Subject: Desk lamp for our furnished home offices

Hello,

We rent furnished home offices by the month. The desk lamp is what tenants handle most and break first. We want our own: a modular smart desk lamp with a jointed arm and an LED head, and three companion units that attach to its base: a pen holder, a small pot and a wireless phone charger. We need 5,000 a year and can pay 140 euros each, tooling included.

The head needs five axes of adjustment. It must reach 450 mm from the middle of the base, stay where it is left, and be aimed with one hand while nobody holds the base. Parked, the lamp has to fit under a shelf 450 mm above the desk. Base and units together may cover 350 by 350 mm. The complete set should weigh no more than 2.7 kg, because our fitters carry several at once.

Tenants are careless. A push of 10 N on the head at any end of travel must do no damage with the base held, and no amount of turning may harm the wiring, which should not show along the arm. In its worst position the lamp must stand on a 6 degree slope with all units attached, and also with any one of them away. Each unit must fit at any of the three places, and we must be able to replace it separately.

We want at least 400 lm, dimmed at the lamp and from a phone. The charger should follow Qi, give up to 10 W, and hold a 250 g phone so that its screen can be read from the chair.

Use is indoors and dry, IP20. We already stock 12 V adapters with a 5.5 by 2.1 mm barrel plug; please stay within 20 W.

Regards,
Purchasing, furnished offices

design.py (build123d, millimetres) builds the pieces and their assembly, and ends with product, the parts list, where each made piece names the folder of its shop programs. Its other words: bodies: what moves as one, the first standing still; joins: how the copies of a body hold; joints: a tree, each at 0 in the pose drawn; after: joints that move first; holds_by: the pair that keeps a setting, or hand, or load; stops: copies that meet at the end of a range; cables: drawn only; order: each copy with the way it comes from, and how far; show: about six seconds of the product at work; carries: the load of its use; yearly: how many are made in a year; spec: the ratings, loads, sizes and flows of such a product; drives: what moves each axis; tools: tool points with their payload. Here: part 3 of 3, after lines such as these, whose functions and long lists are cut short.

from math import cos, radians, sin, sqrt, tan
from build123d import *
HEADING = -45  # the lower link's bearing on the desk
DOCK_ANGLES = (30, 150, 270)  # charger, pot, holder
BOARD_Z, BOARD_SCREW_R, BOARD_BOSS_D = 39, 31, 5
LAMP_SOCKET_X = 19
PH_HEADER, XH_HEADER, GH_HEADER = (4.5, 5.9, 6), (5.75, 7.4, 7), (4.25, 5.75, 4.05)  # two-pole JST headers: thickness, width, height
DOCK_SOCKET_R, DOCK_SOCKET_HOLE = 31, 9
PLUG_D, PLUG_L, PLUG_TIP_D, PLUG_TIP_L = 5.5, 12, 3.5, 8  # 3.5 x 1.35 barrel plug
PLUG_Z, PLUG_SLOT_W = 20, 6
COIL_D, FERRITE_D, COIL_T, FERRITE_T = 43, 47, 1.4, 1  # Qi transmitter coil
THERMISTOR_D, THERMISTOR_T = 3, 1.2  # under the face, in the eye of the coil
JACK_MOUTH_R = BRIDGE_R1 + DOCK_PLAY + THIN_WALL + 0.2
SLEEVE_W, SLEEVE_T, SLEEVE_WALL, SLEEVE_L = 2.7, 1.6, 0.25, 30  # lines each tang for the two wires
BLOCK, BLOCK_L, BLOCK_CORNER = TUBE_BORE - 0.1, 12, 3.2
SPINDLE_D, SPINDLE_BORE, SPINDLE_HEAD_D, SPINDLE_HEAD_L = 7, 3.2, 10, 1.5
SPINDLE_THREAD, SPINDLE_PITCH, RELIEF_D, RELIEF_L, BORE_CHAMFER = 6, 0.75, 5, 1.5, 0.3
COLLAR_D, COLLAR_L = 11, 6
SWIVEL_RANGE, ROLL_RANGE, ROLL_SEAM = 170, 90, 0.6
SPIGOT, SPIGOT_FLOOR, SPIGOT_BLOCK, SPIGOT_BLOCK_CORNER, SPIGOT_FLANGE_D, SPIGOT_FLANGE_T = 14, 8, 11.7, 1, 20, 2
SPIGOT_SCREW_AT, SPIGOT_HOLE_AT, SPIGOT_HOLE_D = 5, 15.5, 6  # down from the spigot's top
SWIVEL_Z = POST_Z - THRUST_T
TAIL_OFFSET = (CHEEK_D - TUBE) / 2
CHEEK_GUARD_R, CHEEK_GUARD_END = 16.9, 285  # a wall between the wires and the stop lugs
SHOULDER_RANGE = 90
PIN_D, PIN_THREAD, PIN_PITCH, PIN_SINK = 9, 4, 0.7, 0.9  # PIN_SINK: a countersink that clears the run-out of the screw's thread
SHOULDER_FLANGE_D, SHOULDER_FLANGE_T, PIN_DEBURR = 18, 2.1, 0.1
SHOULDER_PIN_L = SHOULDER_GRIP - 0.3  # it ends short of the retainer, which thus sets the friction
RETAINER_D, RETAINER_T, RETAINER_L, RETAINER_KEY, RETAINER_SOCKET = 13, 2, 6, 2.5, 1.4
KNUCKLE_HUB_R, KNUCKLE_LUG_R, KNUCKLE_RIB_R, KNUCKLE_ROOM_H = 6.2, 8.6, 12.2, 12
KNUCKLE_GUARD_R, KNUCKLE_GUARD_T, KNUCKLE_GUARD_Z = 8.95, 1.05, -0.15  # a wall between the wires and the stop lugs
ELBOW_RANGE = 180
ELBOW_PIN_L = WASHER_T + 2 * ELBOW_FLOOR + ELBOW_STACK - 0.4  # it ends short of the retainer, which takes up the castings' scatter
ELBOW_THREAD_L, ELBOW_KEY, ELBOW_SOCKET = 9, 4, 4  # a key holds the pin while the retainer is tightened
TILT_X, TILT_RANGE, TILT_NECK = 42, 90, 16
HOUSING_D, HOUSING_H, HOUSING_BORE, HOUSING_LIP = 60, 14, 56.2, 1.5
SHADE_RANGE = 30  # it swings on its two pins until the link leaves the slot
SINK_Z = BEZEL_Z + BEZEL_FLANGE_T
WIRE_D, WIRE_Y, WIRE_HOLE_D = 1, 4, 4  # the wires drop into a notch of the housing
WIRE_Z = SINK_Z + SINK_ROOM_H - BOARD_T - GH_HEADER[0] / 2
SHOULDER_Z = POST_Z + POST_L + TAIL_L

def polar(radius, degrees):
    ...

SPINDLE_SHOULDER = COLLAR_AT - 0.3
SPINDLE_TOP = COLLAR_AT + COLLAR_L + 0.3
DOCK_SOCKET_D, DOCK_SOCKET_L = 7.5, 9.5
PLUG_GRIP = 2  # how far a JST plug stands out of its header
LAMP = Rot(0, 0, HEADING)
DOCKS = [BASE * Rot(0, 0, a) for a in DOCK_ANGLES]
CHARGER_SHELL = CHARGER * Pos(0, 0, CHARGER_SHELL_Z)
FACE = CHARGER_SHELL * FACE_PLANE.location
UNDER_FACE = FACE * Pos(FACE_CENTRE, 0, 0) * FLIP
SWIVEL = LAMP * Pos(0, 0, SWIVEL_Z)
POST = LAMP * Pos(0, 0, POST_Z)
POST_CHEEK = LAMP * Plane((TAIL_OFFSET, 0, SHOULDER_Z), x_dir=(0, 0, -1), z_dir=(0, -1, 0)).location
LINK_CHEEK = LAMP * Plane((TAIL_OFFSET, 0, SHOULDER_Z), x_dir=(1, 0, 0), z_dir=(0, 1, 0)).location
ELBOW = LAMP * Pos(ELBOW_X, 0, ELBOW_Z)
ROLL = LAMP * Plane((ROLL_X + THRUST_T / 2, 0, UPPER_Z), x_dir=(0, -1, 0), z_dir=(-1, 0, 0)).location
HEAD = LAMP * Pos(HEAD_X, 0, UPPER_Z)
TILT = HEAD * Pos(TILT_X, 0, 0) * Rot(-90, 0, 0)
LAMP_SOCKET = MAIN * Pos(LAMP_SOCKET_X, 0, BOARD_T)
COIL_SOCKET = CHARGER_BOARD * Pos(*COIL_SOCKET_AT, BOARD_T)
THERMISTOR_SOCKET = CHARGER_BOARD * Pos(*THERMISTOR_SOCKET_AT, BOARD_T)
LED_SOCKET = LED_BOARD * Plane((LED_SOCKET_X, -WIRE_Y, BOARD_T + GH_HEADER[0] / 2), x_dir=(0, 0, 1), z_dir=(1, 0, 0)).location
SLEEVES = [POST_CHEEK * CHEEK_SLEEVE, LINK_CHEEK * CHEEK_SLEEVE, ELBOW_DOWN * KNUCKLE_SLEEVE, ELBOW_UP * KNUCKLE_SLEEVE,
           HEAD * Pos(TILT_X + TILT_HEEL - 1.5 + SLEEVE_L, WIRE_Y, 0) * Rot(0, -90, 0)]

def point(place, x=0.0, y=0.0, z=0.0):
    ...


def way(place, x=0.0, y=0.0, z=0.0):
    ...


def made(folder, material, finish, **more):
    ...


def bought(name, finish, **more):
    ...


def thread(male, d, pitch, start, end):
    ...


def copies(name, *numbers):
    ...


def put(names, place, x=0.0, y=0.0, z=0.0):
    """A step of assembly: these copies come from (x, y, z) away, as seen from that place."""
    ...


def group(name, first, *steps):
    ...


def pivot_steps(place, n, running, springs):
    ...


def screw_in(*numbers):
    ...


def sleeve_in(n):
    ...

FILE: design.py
def lamp_wire(side):
    """One of the two wires from the main board to the LEDs; they lie side by side.

    A tail of 130 in the base lets the plug be put in before the tray goes into the shell.
    At the shoulder they lie outside the guard and slide in their sleeves: two loose turns in the post take the 28 that it gives up, and the swivel's twist.
    At the elbow they are gripped in both tangs and lie round the guard in a hairpin, which rolls at half the elbow's angle and keeps its length.
    """
    s, loop, hole, shoulder = 0.52 * side, CHEEK_GUARD_R + 0.8, SWIVEL_Z - SPIGOT_FLANGE_T - SPIGOT_HOLE_AT, LAMP * Pos(TAIL_OFFSET, 0, SHOULDER_Z)
    track, leg, bearings = (KNUCKLE_GUARD_R + KNUCKLE_GUARD_T + KNUCKLE_RIB_R) / 2, KNUCKLE_ROOM_H - 2.5 - s, (210, 245, 280, 315)
    stations = [
        ("base", LAMP_SOCKET, (0, side, PH_HEADER[2] + PLUG_GRIP), (0, 0, 1)),
        ("base", LAMP, (LAMP_SOCKET_X - 3, 12, hole - 6 + s), (-0.5, 1, 0)),
        ("base", LAMP, (20, 32, hole - 3 + s), (1, 0, 0)),
        ("base", LAMP, (40, 14, hole - 1 + s), (0, -1, 0)),
        ("base", LAMP, (26, s, hole - 1), (-1, 0, 0)),
        ("base", LAMP, (8, s, hole - 1), (-1, 0, 0)),
        ("base", LAMP, (5, s, hole - 1), (-1, 0, 0)),
        ("base", SWIVEL, (0, s, -BLOCK_L - SPINDLE_HEAD_L), (0, 0, 1)),
        ("base", SWIVEL, (0, s, SPINDLE_TOP + 2), (0, 0, 1)),
        ("post", POST, (s, 0, 40), (0, 0, 1)),
        *[("post", POST, (*polar(5.5, 90 * k), 60 + 8 * k + 1.5 * s), (*polar(1, 90 * k + 90), 0.9)) for k in range(9)],
        ("post", POST, (0, s, 145), (0, 0, 1)),
        *[("post", SLEEVES[0], (-s, 0, z), (0, 0, 1)) for z in (0, SLEEVE_L)],
        ("post", shoulder, (-loop, s - 2.5, 0), (0, 0, 1)),
        ("lower link", shoulder, (0, s + 2.5, loop), (1, 0, 0)),
        *[("lower link", SLEEVES[1], (s, 0, z), (0, 0, -1)) for z in (SLEEVE_L, 0)],
        *[("lower link", SLEEVES[2], (-s, 0, z), (0, 0, 1)) for z in (0, SLEEVE_L)],
        *[("lower link", ELBOW, (*polar(track, b), -leg), (*polar(1, b + 90), 0)) for b in bearings],
        ("lower link", ELBOW, (*polar(track, 363 - 5 * s), 0), (0, 0, 1)),
        *[("upper link", ELBOW, (*polar(track, b), leg), (*polar(1, b - 90), 0)) for b in bearings[::-1]],
        *[("upper link", SLEEVES[3], (-s, 0, z), (0, 0, -1)) for z in (SLEEVE_L, 0)],
        ("upper link", ROLL, (0, s, -BLOCK_L - 5), (0, 0, 1)),
        ("upper link", ROLL, (0, s, SPINDLE_TOP + 2), (0, 0, 1)),
        *[("wrist", SLEEVES[4], (s, 0, z), (0, 0, 1)) for z in (0, SLEEVE_L)],
        ("head", HEAD, (HOUSING_D / 2 + 2, WIRE_Y + s, WIRE_Z), (-1, 0, 0)),
        ("head", HEAD, (HOUSING_BORE / 2 - 1, WIRE_Y + s, WIRE_Z), (-1, 0, 0)),
        ("head", LED_SOCKET, (0, 0.625 * side, GH_HEADER[2] + PLUG_GRIP), (0, 0, -1)),
    ]
    return cable(WIRE_D, "red plastic" if side > 0 else "black plastic", stations)


def cable(d, finish, stations):
    return {"d": d, "finish": finish, "through": [[body, point(place, *at), way(place, *toward)] for body, place, at, toward in stations]}


DOCK_LEAD = cable(2.6, "black rubber", [
    ("base", DOCKS[0], (DOCK_SOCKET_R, 0, BOARD_Z - DOCK_SOCKET_L - PLUG_L), (0, 0, -1)),
    ("base", DOCKS[0], (DOCK_SOCKET_R + 10, 0, 7.5), (1, 0, 0)),
    ("base", DOCKS[0], (68, 0, PLUG_Z + 2), (1, 0, 0)),
    ("base", DOCKS[0], (JACK_MOUTH_R - PLUG_L, 0, PLUG_Z), (1, 0, 0))])
COIL_LEADS = [cable(1.1, "copper", [
    ("base", UNDER_FACE, (0, -y * 3, COIL_T + FERRITE_T), (0, 0, 1)),
    ("base", CHARGER_SHELL, (26, y, 28), (0, 0, -1)),
    ("base", CHARGER_SHELL, (-4, y, 10), (0, 0, -1)),
    ("base", COIL_SOCKET, (0, y, XH_HEADER[2] + PLUG_GRIP), (0, 0, -1))]) for y in (1.25, -1.25)]
THERMISTOR_LEADS = [cable(0.6, "black plastic", [
    ("base", UNDER_FACE, (0, -y / 2, THERMISTOR_T), (0, 0, 1)),
    ("base", UNDER_FACE, (0, -y / 2, 6), (0, 0, 1)),
    ("base", CHARGER_SHELL, (22, y - 8, 26), (0, 0, -1)),
    ("base", CHARGER_SHELL, (-4, y - 8, 10), (0, 0, -1)),
    ("base", THERMISTOR_SOCKET, (0, y, PH_HEADER[2] + PLUG_GRIP), (0, 0, -1))]) for y in (1, -1)]

WHITE, PAINT, BLACK, BRIGHT = "white plastic", "white paint", "blackened steel", "nickel"
CAST, TURNED, TUBING = "aluminium A380", "free-cutting steel 11SMnPb30", "aluminium 6061-T6"
SPRING = dict(material="spring steel", flexible=True)

product = {
    "name": "Modular smart desk lamp",
    "yearly": 5000,
    "pieces": {
        "Base shell": made("base_shell", "PC-ABS", WHITE),
        "Tray": made("tray", "ABS", WHITE),
        "Ballast": made("ballast", "mild steel S235", "grey paint"),
        "Ballast plate": made("ballast_plate", "mild steel S235", "grey paint"),
        "Base foot": made("base_foot", "rubber", "black rubber"),
        "Main board": made("main_board", "FR4", "green"),
        "Touch spring": made("touch_spring", "spring steel", "tin"),
        "Bridge": made("bridge", "ABS", WHITE),
        "Bridge foot": made("bridge_foot", "rubber", "black rubber"),
        "Holder": made("holder", "ABS", WHITE),
        "Holder grid": made("holder_grid", "ABS", WHITE),
        "Holder pad": made("holder_pad", "rubber", "black rubber"),
        "Pot": made("pot", "ABS", WHITE),
        "Small pad": made("small_pad", "rubber", "black rubber"),
        "Charger cup": made("charger_cup", "PC-ABS", WHITE),
        "Charger board": made("charger_board", "FR4", "green"),
        "Charger ring": made("charger_ring", "stainless steel 304", "polished stainless steel"),
        "Charger shell": made("charger_shell", "PC-ABS", WHITE),
        "Charger face": made("charger_face", "PC-ABS", WHITE),
        "Face pad": made("face_pad", "rubber", "white rubber"),  # soft and tacky, with a friction over 1 against the 0.81 that the slope asks
        "Spigot": made("spigot", "zinc", PAINT),
        "Spigot block": made("spigot_block", "sintered steel", "steel"),
        "Post block": made("post_block", "sintered steel", "steel"),
        "Roll block": made("roll_block", "sintered steel", "steel"),
        "Spindle": made("spindle", "alloy steel 42CrMo4", BRIGHT, threads=[thread(True, SPINDLE_THREAD, SPINDLE_PITCH, (0, 0, SPINDLE_TOP), (0, 0, SPINDLE_SHOULDER))]),
        "Collar": made("collar", TURNED, BRIGHT, threads=[thread(False, SPINDLE_THREAD, SPINDLE_PITCH, (0, 0, 0), (0, 0, COLLAR_L))]),
        "Post": made("post", TUBING, PAINT),
        "Lower tube": made("lower_tube", TUBING, PAINT),
        "Upper tube": made("upper_tube", TUBING, PAINT),
        "Wrist tube": made("wrist_tube", TUBING, PAINT),
        "Cheek": made("cheek", "zinc", PAINT),
        "Cheek cover": made("cheek_cover", CAST, PAINT),
        "Shoulder plate": made("shoulder_plate", "stainless spring steel 301", "stainless steel"),
        "Friction washer": made("friction_washer", "phosphor bronze", "bronze"),
        "Shoulder pin": made("shoulder_pin", TURNED, BRIGHT, threads=[thread(False, PIN_THREAD, PIN_PITCH, (0, 0, PIN_DEBURR - SHOULDER_FLANGE_T), (0, 0, SHOULDER_PIN_L - PIN_SINK))]),
        "Key washer": made("key_washer", "stainless spring steel 301", "stainless steel"),
        "Retainer": made("retainer", "bolt steel 23MnB4", BRIGHT, threads=[thread(True, PIN_THREAD, PIN_PITCH, (0, 0, -PIN_PITCH), (0, 0, -RETAINER_L))]),
        "Shoulder cap": made("shoulder_cap", "ABS", WHITE),
        "Shoulder lid": made("shoulder_lid", "ABS", WHITE),
        "Knuckle": made("knuckle", CAST, PAINT),
        "Wire grip": made("wire_grip", "TPE", "black rubber"),
        "Steel ring": made("steel_ring", "stainless steel 304", "stainless steel"),
        "Bronze ring": made("bronze_ring", "phosphor bronze", "bronze"),
        "Elbow pin": made("elbow_pin", TURNED, BRIGHT, threads=[thread(False, PIN_THREAD, PIN_PITCH, (0, 0, ELBOW_PIN_L - PIN_SINK), (0, 0, ELBOW_PIN_L - ELBOW_THREAD_L))]),
        "Elbow cap": made("elbow_cap", "ABS", WHITE),
        "Head lug": made("head_lug", CAST, PAINT),
        "Tilt bush": made("tilt_bush", TURNED, BRIGHT),
        "Light housing": made("light_housing", CAST, PAINT),
        "Bezel": made("bezel", "ABS", "chrome"),
        "Heat sink": made("heat_sink", CAST, "aluminium"),
        "LED board": made("led_board", "FR4", "green"),  # with white LEDs of a 180 lm/W grade
        "Diffuser": made("diffuser", "PC", "frosted clear"),
        "Shade": made("shade", "PC-ABS", WHITE),
        "Shade pivot": made("shade_pivot", "PC-ABS", "grey plastic"),
        "Insert": bought("INSERT M3x6", "brass"),
        "Long screw": bought("countersunk machine screw DIN 965 M3 x 50", BLACK, material="steel", threads=[thread(True, 3, 0.5, (0, 0, -1.65), (0, 0, -50))]),
        "Centre screw": bought("ISO7045 M4x30", BLACK),
        "Board screw": bought("TAPPING 2.2x6.5", "zinc steel"),
        "Bridge screw": bought("TAPPING 3.5x9.5", BLACK),
        "Unit screw": bought("TAPPING 2.2x6.5", BLACK),
        "Charger screw": bought("TAPPING 2.9x9.5", "zinc steel"),
        "Spigot screw": bought("ISO7045 M2x3", BLACK),
        "Set screw": bought("ISO4026 M2.5x3", BLACK),
        "Tube screw": bought("ISO7380 M2.5x5", PAINT),  # with a locking patch, as are the other machine screws of the arm
        "Cover screw": bought("ISO4762 M2.5x10", "zinc steel"),
        "Cap screw": bought("ISO7380 M4x5", PAINT),
        "Tilt screw": bought("ISO4762 M3x12", BLACK),
        "Light screw": bought("TAPPING 2.2x9.5", BLACK),
        "Sink screw": bought("ISO7380 M2.5x6", BLACK),
        "Tilt washer": bought("NYLON M6", WHITE),
        "Thrust washer": bought("acetal thrust washer 7.1 x 11 x 1.2", "black plastic", material="acetal (POM)"),
        "Shim": bought("nylon shim washer 9.1 x 12 x 0.5", WHITE, material="PA6"),
        "Pin washer": bought("steel shim washer 9.1 x 18 x 0.8", "zinc steel", material="steel"),
        "Swivel spring": bought("disc spring DIN 2093 B 14 x 7.2 x 0.5, free height 0.9, 280 N", "steel", **SPRING),
        "Hinge spring": bought("disc spring DIN 2093 B 18 x 9.2 x 0.7, free height 1.2, 450 N at a height of 0.925", "steel", **SPRING),
        "Elbow spring": bought("disc spring DIN 2093 C 18 x 9.2 x 0.45, free height 1.05, 214 N", "steel", **SPRING),
        "Tilt spring": bought("disc spring DIN 2093 B 12.5 x 6.2 x 0.5, free height 0.85, 290 N", "steel", **SPRING),
        "Spigot grommet": bought("rubber grommet 4.4 bore for a 6 hole in a 1 wall", "black rubber", material="rubber"),
        "Head grommet": bought("rubber grommet 2.5 bore for a 4 hole in a 2 wall", "black rubber", material="rubber"),
        "Shade bush": bought("rubber grommet 2.7 bore for a 4.5 hole in a 1.6 wall", "black rubber", material="rubber"),
        "Sleeve": bought("insulating sleeve 2 bore, cut to 30, on the two wires", "black rubber", material="TPE"),
        "Magnet": bought("MAGNET 12x2", BRIGHT),  # all five turn to the phone the pole that the outer ring of a Qi2 transmitter does
        "Thermistor": bought("NTC thermistor 100k, epoxy bead on two leads", "black plastic", material="PBT-GF30", grams=0.02),
        "Coil": bought("Qi transmitter coil 10 uH, 43 mm on 47 mm ferrite, 10 W", "copper", material="copper", grams=18),
        "Inlet socket": bought("DC barrel socket PJ-102AH for a 5.5 x 2.1 plug, board mount, 24 V 5 A", "black plastic", material="PBT-GF30", grams=1.5),
        "Dock socket": bought("DC barrel socket 3.5 x 1.35, upright board mount, 12 V 2 A", "black plastic", material="PBT-GF30", grams=0.8),
        "Charger socket": bought("DC barrel socket 3.5 x 1.35, level board mount, 12 V 2 A", "black plastic", material="PBT-GF30", grams=0.7),
        "Dock plug": bought("DC barrel plug 3.5 x 1.35, moulded on a two-core lead", "black plastic", material="PVC", grams=1.5),
        "Lamp socket": bought("JST PH header B2B-PH-K, 2 pins", WHITE, material="PA6", grams=0.2),
        "Lamp plug": bought("JST PH plug PHR-2, 2 pins", WHITE, material="PA6", grams=0.1),
        "Coil socket": bought("JST XH header B2B-XH-A, 2 pins, 3 A", WHITE, material="PA6", grams=0.3),
        "Coil plug": bought("JST XH plug XHP-2, 2 pins, 3 A", WHITE, material="PA6", grams=0.2),
        "Thermistor socket": bought("JST PH header B2B-PH-K, 2 pins", WHITE, material="PA6", grams=0.2),
        "Thermistor plug": bought("JST PH plug PHR-2, 2 pins", WHITE, material="PA6", grams=0.1),
        "LED socket": bought("JST GH side-entry header SM02B-GHS-TB, 2 pins, 1 A", WHITE, material="PA6", grams=0.1),
        "LED plug": bought("JST GH plug GHR-02V-S, 2 pins, 1 A", WHITE, material="PA6", grams=0.1),
    },

    "bodies": {
        "base": ["Base shell-1"],
        "post": ["Post-1", "Post block-1", *copies("Tube screw", 1, 2, 3), "Cheek-1", "Cheek cover-1", "Cover screw-1", "Shoulder plate-1", "Friction washer-1", "Shoulder pin-1",
                 "Key washer-1", "Hinge spring-1", "Retainer-1", "Shoulder cap-1", "Cap screw-1", "Sleeve-1"],
        "lower link": ["Lower tube-1", *copies("Tube screw", 4, 5), "Cheek-2", "Cheek cover-2", "Cover screw-2", "Shoulder plate-2", "Shoulder lid-1", "Knuckle-1", "Steel ring-1",
                       "Shim-1", "Elbow cap-1", "Wire grip-1", *copies("Sleeve", 2, 3)],
        "upper link": ["Upper tube-1", *copies("Tube screw", 6, 7), "Knuckle-2", "Bronze ring-1", "Shim-2", "Elbow pin-1", "Retainer-2", "Elbow cap-2", "Wire grip-2",
                       "Key washer-2", *copies("Elbow spring", 1, 2), *copies("Pin washer", 1, 2),
                       "Roll block-1", "Spindle-2", "Thrust washer-2", *copies("Swivel spring", 3, 4), "Collar-2", "Set screw-2", "Sleeve-4"],
        "wrist": ["Wrist tube-1", *copies("Tube screw", 8, 9, 10), "Roll block-2", "Head lug-1", "Tilt washer-1", *copies("Tilt spring", 1, 2), "Tilt bush-1", "Tilt screw-1", "Sleeve-5"],
        "head": ["Light housing-1", "Head grommet-1", "Bezel-1", "Heat sink-1", "LED board-1", "Diffuser-1", *copies("Light screw", 1, 2), *copies("Sink screw", 1, 2), *copies("Shade bush", 1, 2),
                 "LED socket-1", "LED plug-1"],
        "shade": ["Shade-1", *copies("Shade pivot", 1, 2)],
    },
    "joins": [
        *[[copy, "Base shell-1", "press"] for copy in copies("Insert", 1, 2, 3)],  # the knurled inserts are melted in
        *[[copy, "Ballast-1", "glue"] for copy in copies("Base foot", 1, 2, 3)],
        ["Ballast plate-1", "Ballast-1", "glue"],
        *[[f"Bridge foot-{n}", f"Bridge-{n}", "glue"] for n in (1, 2, 3)],
        *[[copy, "Main board-1", "solder"] for copy in ["Inlet socket-1", "Lamp socket-1", "Touch spring-1", *copies("Dock socket", 1, 2, 3)]],
        *[[f"{name} socket-1", "Charger board-1", "solder"] for name in ("Charger", "Coil", "Thermistor")], ["LED socket-1", "LED board-1", "solder"],
        # Plugs hold by their own latches and contact springs, and pull out by hand
        *[[f"{name} plug-1", f"{name} socket-1", "press"] for name in ("Lamp", "Coil", "Thermistor", "LED", "Dock")], ["Dock plug-2", "Charger socket-1", "press"],
        ["Holder grid-1", "Holder-1", "rests"],
        ["Holder pad-1", "Holder-1", "glue"], ["Small pad-1", "Charger cup-1", "glue"], ["Small pad-2", "Pot-1", "glue"],
        *[[copy, "Charger face-1", "glue"] for copy in ["Face pad-1", "Thermistor-1", "Coil-1", *copies("Magnet", 1, 2, 3, 4, 5)]],
        ["Charger face-1", "Charger shell-1", "snap"], ["Spigot grommet-1", "Spigot-1", "snap"], ["Head grommet-1", "Light housing-1", "snap"],
        # Retaining compound in the seats, and thread locker once each pivot's friction is set
        ["Spindle-1", "Spigot block-1", "glue"], ["Spindle-2", "Roll block-1", "glue"], ["Shoulder pin-1", "Cheek-1", "glue"], ["Elbow pin-1", "Knuckle-2", "glue"],
        ["Spigot block-1", "Spigot-1", "glue"],
        ["Retainer-1", "Shoulder pin-1", "glue"], ["Retainer-2", "Elbow pin-1", "glue"], ["Collar-1", "Spindle-1", "glue"], ["Collar-2", "Spindle-2", "glue"],
        ["Tilt screw-1", "Head lug-1", "glue"],
        # Epoxy fills the play of the shoulder's and the elbow's tangs, so that they neither rock nor pry the tubes open
        ["Knuckle-1", "Lower tube-1", "glue"], ["Knuckle-2", "Upper tube-1", "glue"],
        *[[f"{half}-{n}", tube, "glue"] for n, tube in ((1, "Post-1"), (2, "Lower tube-1")) for half in ("Cheek", "Cheek cover")],
        *[[f"Wire grip-{n}", f"Knuckle-{n}", "press"] for n in (1, 2)],
        # Crush ribs
        ["Shoulder lid-1", "Cheek-2", "press"], ["Elbow cap-1", "Knuckle-1", "press"], ["Elbow cap-2", "Knuckle-2", "press"],
        *[[copy, "Light housing-1", "snap"] for copy in copies("Shade bush", 1, 2)],
        *[[copy, "Shade-1", "glue"] for copy in copies("Shade pivot", 1, 2)],
    ],
    # The friction faces run dry, at about 0.17. Each retainer is set by the torque at which its joint slips, and then locked
    # Shoulder: 450 N at radii of 9.5 and 6.9 give 1.25 N m against 0.97 of weight. Elbow: 214 N at 13.2 and 6.9 give 0.73 against 0.46.
    # Swivel 0.45; roll and tilt 0.4 against 0.05. The stretched arm is lowered with 0.6 N and raised with 5.0; the lamp tips at 3.5 and 6.3 in its worst heading.
    # It then stands on a slope of over 25 degrees, or of 17 with any one unit off, and of about 7 with all three off.
    "joints": [
        {"name": "swivel", "type": "hinge", "on": "base", "moves": "post", "at": point(POST), "axis": [0, 0, 1], "range": [-SWIVEL_RANGE, SWIVEL_RANGE],
         "holds_by": ["Thrust washer-1", "Post block-1"]},
        {"name": "shoulder", "type": "hinge", "on": "post", "moves": "lower link", "at": point(POST_CHEEK), "axis": way(POST_CHEEK, z=1), "range": [0, SHOULDER_RANGE],
         "after": {"elbow": 90}, "holds_by": ["Friction washer-1", "Shoulder plate-2"]},
        {"name": "elbow", "type": "hinge", "on": "lower link", "moves": "upper link", "at": point(ELBOW), "axis": [0, 0, 1], "range": [0, ELBOW_RANGE],
         "holds_by": ["Steel ring-1", "Bronze ring-1"]},
        {"name": "roll", "type": "hinge", "on": "upper link", "moves": "wrist", "at": point(ROLL), "axis": way(ROLL, z=1), "range": [-ROLL_RANGE, ROLL_RANGE],
         "holds_by": ["Thrust washer-2", "Roll block-2"]},
        {"name": "tilt", "type": "hinge", "on": "wrist", "moves": "head", "at": point(TILT), "axis": way(TILT, z=-1), "range": [0, TILT_RANGE],
         "holds_by": ["Tilt washer-1", "Light housing-1"]},
        {"name": "shade", "type": "hinge", "on": "head", "moves": "shade", "at": point(HEAD), "axis": way(HEAD, y=-1), "range": [0, SHADE_RANGE],
         "holds_by": ["Shade bush-1", "Shade pivot-1"]},
    ],
    "stops": [{"joint": joint, "at": at, "between": pair} for joint, ends, pair in (
        ("swivel", (-SWIVEL_RANGE, SWIVEL_RANGE), ["Post block-1", "Spigot block-1"]),
        ("shoulder", (0, SHOULDER_RANGE), ["Cheek-2", "Cheek-1"]),
        ("elbow", (0, ELBOW_RANGE), ["Knuckle-2", "Knuckle-1"]),
        ("roll", (-ROLL_RANGE, ROLL_RANGE), ["Roll block-2", "Roll block-1"]),
        ("tilt", (0, TILT_RANGE), ["Light housing-1", "Head lug-1"]),
        ("shade", (0, SHADE_RANGE), ["Shade-1", "Light housing-1"])) for at in ends],
    "drives": [],
    "tools": [{"on": "Diffuser-1", "at": point(HEAD, z=SINK_Z), "payload_kg": 0}],
    # The arm's five axes and the shade are set by hand: there is no motor, brake, encoder, fan or stop button.
    # 12 V, 2 A: from a plug-in adapter through the inlet socket, a fuse and a clamping diode on the main board.
    # 3.3 V, 0.5 A: the main board's step-down converter, for the radio controller and the touch chip with its spring.
    # Light, 0.4 A at about 9 V: a dimmable constant-current converter on the main board, through the lamp plug and two 26 AWG FEP wires to the LED board.
    # Docks, 12 V, 1.1 A: a resettable fuse of 1.5 A feeds three sockets; the dock lead runs to the charger board, which drives the coil through its plug.
    # That board measures its current and voltage, to find foreign metal by the power that is lost, and reads the thermistor under the face through a second plug.
    "cables": [lamp_wire(1), lamp_wire(-1), DOCK_LEAD, *COIL_LEADS, *THERMISTOR_LEADS],
    # The arm is built from the head down. The wires come with the LEDs' plug, and each further piece is slid over their free ends, which have crimped contacts of 2 across;
    # shoulder and elbow are closed on them. The ends leave the spigot's side before it goes on its block, and get the lamp plug once they are through the shell's neck.
    "order": [
        group("leds", "LED board-1", put("LED socket-1", HEAD, z=-8)),
        group("light", "Heat sink-1", put("@leds", HEAD, z=-15), put("LED plug-1", HEAD, x=15), put("Diffuser-1", HEAD, z=-15), put(copies("Light screw", 1, 2), HEAD, z=15)),
        group("head", "Light housing-1", put("Bezel-1", HEAD, z=25), put("@light", HEAD, z=20), put("Sink screw-1", HEAD, y=8), put("Sink screw-2", HEAD, y=-8),
              put("Head grommet-1", HEAD, x=5), put("Shade bush-1", HEAD, y=5), put("Shade bush-2", HEAD, y=-5), put("Shade pivot-1", HEAD, y=6), put("Shade pivot-2", HEAD, y=-6),
              put("Tilt spring-1", TILT, z=-10), put("Tilt spring-2", TILT, z=-10),
              put("Tilt bush-1", TILT, z=-10), put("Tilt washer-1", TILT, z=10), put("Head lug-1", TILT, z=20), put("Tilt screw-1", TILT, z=-15), sleeve_in(5)),
        group("roll", "Roll block-1", *pivot_steps(ROLL, 2, "Roll block-2", (3, 4))),
        group("upper knuckle", "Knuckle-2", put("Pin washer-1", ELBOW, z=10), put("Elbow pin-1", ELBOW, z=40), put("Bronze ring-1", ELBOW, z=-22), put("Shim-2", ELBOW, z=-22),
              sleeve_in(4), put("Wire grip-2", ELBOW, x=-12)),
        group("lower knuckle", "Knuckle-1", put("Steel ring-1", ELBOW, z=8), put("Shim-1", ELBOW, z=8), sleeve_in(3), put("Wire grip-1", ELBOW, x=-12)),
        group("link cheek", "Cheek-2", put("Shoulder plate-2", LINK_CHEEK, z=-10), put("Sleeve-2", LINK_CHEEK, z=-8), put("Cheek cover-2", LINK_CHEEK, z=-12), put("Cover screw-2", LINK_CHEEK, z=-15)),
        group("post cheek", "Cheek-1", put("Shoulder pin-1", POST_CHEEK, z=16), put("Shoulder plate-1", POST_CHEEK, z=-10), put("Friction washer-1", POST_CHEEK, z=-10),
              put("Sleeve-1", POST_CHEEK, z=-8)),
        group("swivel", "Spigot block-1", *pivot_steps(SWIVEL, 1, "Post block-1", (1, 2))),
        group("spigot", "Spigot-1", put("Spigot grommet-1", LAMP, x=5)),
        group("arm", "@head", put("Wrist tube-1", LAMP, x=25), *screw_in(8, 9), put("@roll", LAMP, x=25), *screw_in(10), put("Upper tube-1", LAMP, x=20), *screw_in(6),
              put("@upper knuckle", LAMP, x=25), *screw_in(7), put("@lower knuckle", ELBOW, z=-25), put("Key washer-2", ELBOW, z=-10), put("Elbow spring-1", ELBOW, z=-10),
              put("Elbow spring-2", ELBOW, z=-10), put("Pin washer-2", ELBOW, z=-10), put("Retainer-2", ELBOW, z=-15), put("Elbow cap-1", ELBOW, z=-10), put("Elbow cap-2", ELBOW, z=10),
              put("Lower tube-1", LAMP, x=-25), *screw_in(5), put("@link cheek", LAMP, x=-20), *screw_in(4), put("@post cheek", POST_CHEEK, z=16), put("Key washer-1", LINK_CHEEK, z=10),
              put("Hinge spring-1", LINK_CHEEK, z=10), put("Retainer-1", LINK_CHEEK, z=12), put("Cheek cover-1", POST_CHEEK, z=-12), put("Cover screw-1", POST_CHEEK, z=-15),
              put("Shoulder lid-1", LINK_CHEEK, z=6), put("Shoulder cap-1", POST_CHEEK, z=6), put("Cap screw-1", POST_CHEEK, z=8), put("Post-1", LAMP, z=-20), *screw_in(3),
              put("@swivel", LAMP, z=-25), *screw_in(1, 2), put("@spigot", LAMP, z=-15), put("Spigot screw-1", LAMP, x=6), put("Spigot screw-2", LAMP, x=-6), put("Shade-1", LAMP, z=65)),
        group("electronics", "Main board-1", put(["Inlet socket-1", "Lamp socket-1", "Touch spring-1"], LAMP, z=10), put(copies("Dock socket", 1, 2, 3), LAMP, z=-10)),
        group("chassis", "Tray-1", put("@electronics", LAMP, z=25), put(copies("Board screw", 1, 2, 3, 4, 5, 6), LAMP, z=10), put("Lamp plug-1", LAMP, z=10)),
        group("shell", "Base shell-1", put(copies("Insert", 1, 2, 3), LAMP, z=-50)),
        group("ballast", "Ballast-1", put("Ballast plate-1", LAMP, z=10)),
        group("driver", "Charger board-1", put(["Charger socket-1", "Coil socket-1", "Thermistor socket-1"], LAMP, z=10)),
        group("face", "Charger face-1", put("Thermistor-1", FACE, z=-20), put(["Coil-1", *copies("Magnet", 1, 2, 3, 4, 5)], FACE, z=-20), put("Face pad-1", FACE, z=5)),
        group("charger", "Charger cup-1", put("@driver", LAMP, z=35), put(copies("Board screw", 7, 8, 9), LAMP, z=35), put("Charger ring-1", LAMP, z=12), put("Charger shell-1", LAMP, z=10),
              put(copies("Charger screw", 1, 2, 3, 4), LAMP, z=80), put(["Coil plug-1", "Thermistor plug-1"], LAMP, z=80), put("@face", FACE, z=20), put("Small pad-1", LAMP, z=-5)),
        group("pot", "Pot-1", put("Small pad-2", LAMP, z=-5)),
        group("holder", "Holder-1", put("Holder pad-1", LAMP, z=-5)),
        {"put": ["@arm"]},
        put("@shell", LAMP, z=-55), put("@chassis", LAMP, z=-85), put("@ballast", LAMP, z=-32), put("Centre screw-1", LAMP, z=-42), put(copies("Long screw", 1, 2, 3), LAMP, z=-55),
        put(copies("Base foot", 1, 2, 3), LAMP, z=-5), *[put(f"Bridge-{n}", dock, x=50) for n, dock in enumerate(DOCKS, 1)], put(copies("Bridge screw", 1, 2, 3), LAMP, z=-40),
        put(copies("Bridge foot", 1, 2, 3), LAMP, z=-5), put("@charger", LAMP, z=35), put("@pot", LAMP, z=35), put("@holder", LAMP, z=35), put(copies("Unit screw", 1, 2, 3), LAMP, z=-36),
        put("Dock plug-1", LAMP, z=-40), {"put": ["Dock plug-2"], "path": [point(Rot(0, 0, HEADING + DOCK_ANGLES[0]), x=-16), [0, 0, -28]]}, put("Holder grid-1", LAMP, z=15),
    ],
    "show": [
        {"light": True, "seconds": 0.4},
        {"move": {"elbow": 180}, "seconds": 1.4},
        {"move": {"shoulder": 50, "tilt": 50}, "seconds": 1.2},
        {"move": {"swivel": -100, "roll": 40, "shade": 25}, "seconds": 1.2},
        {"move": {"swivel": 75, "roll": -50}, "seconds": 1.6},
        {"move": {"swivel": -45, "shoulder": 25, "tilt": 25, "roll": 0, "shade": 0}, "seconds": 1.2},
    ],
    # A phone lies on the face's tacky ring; the magnets centre one that has a ring of its own
    "carries": [{"on": ["Charger face-1"], "newtons": 2.5}],
    "spec": {"grams": 2600, "volts": 12, "watts": 20, "ip": 20},
}
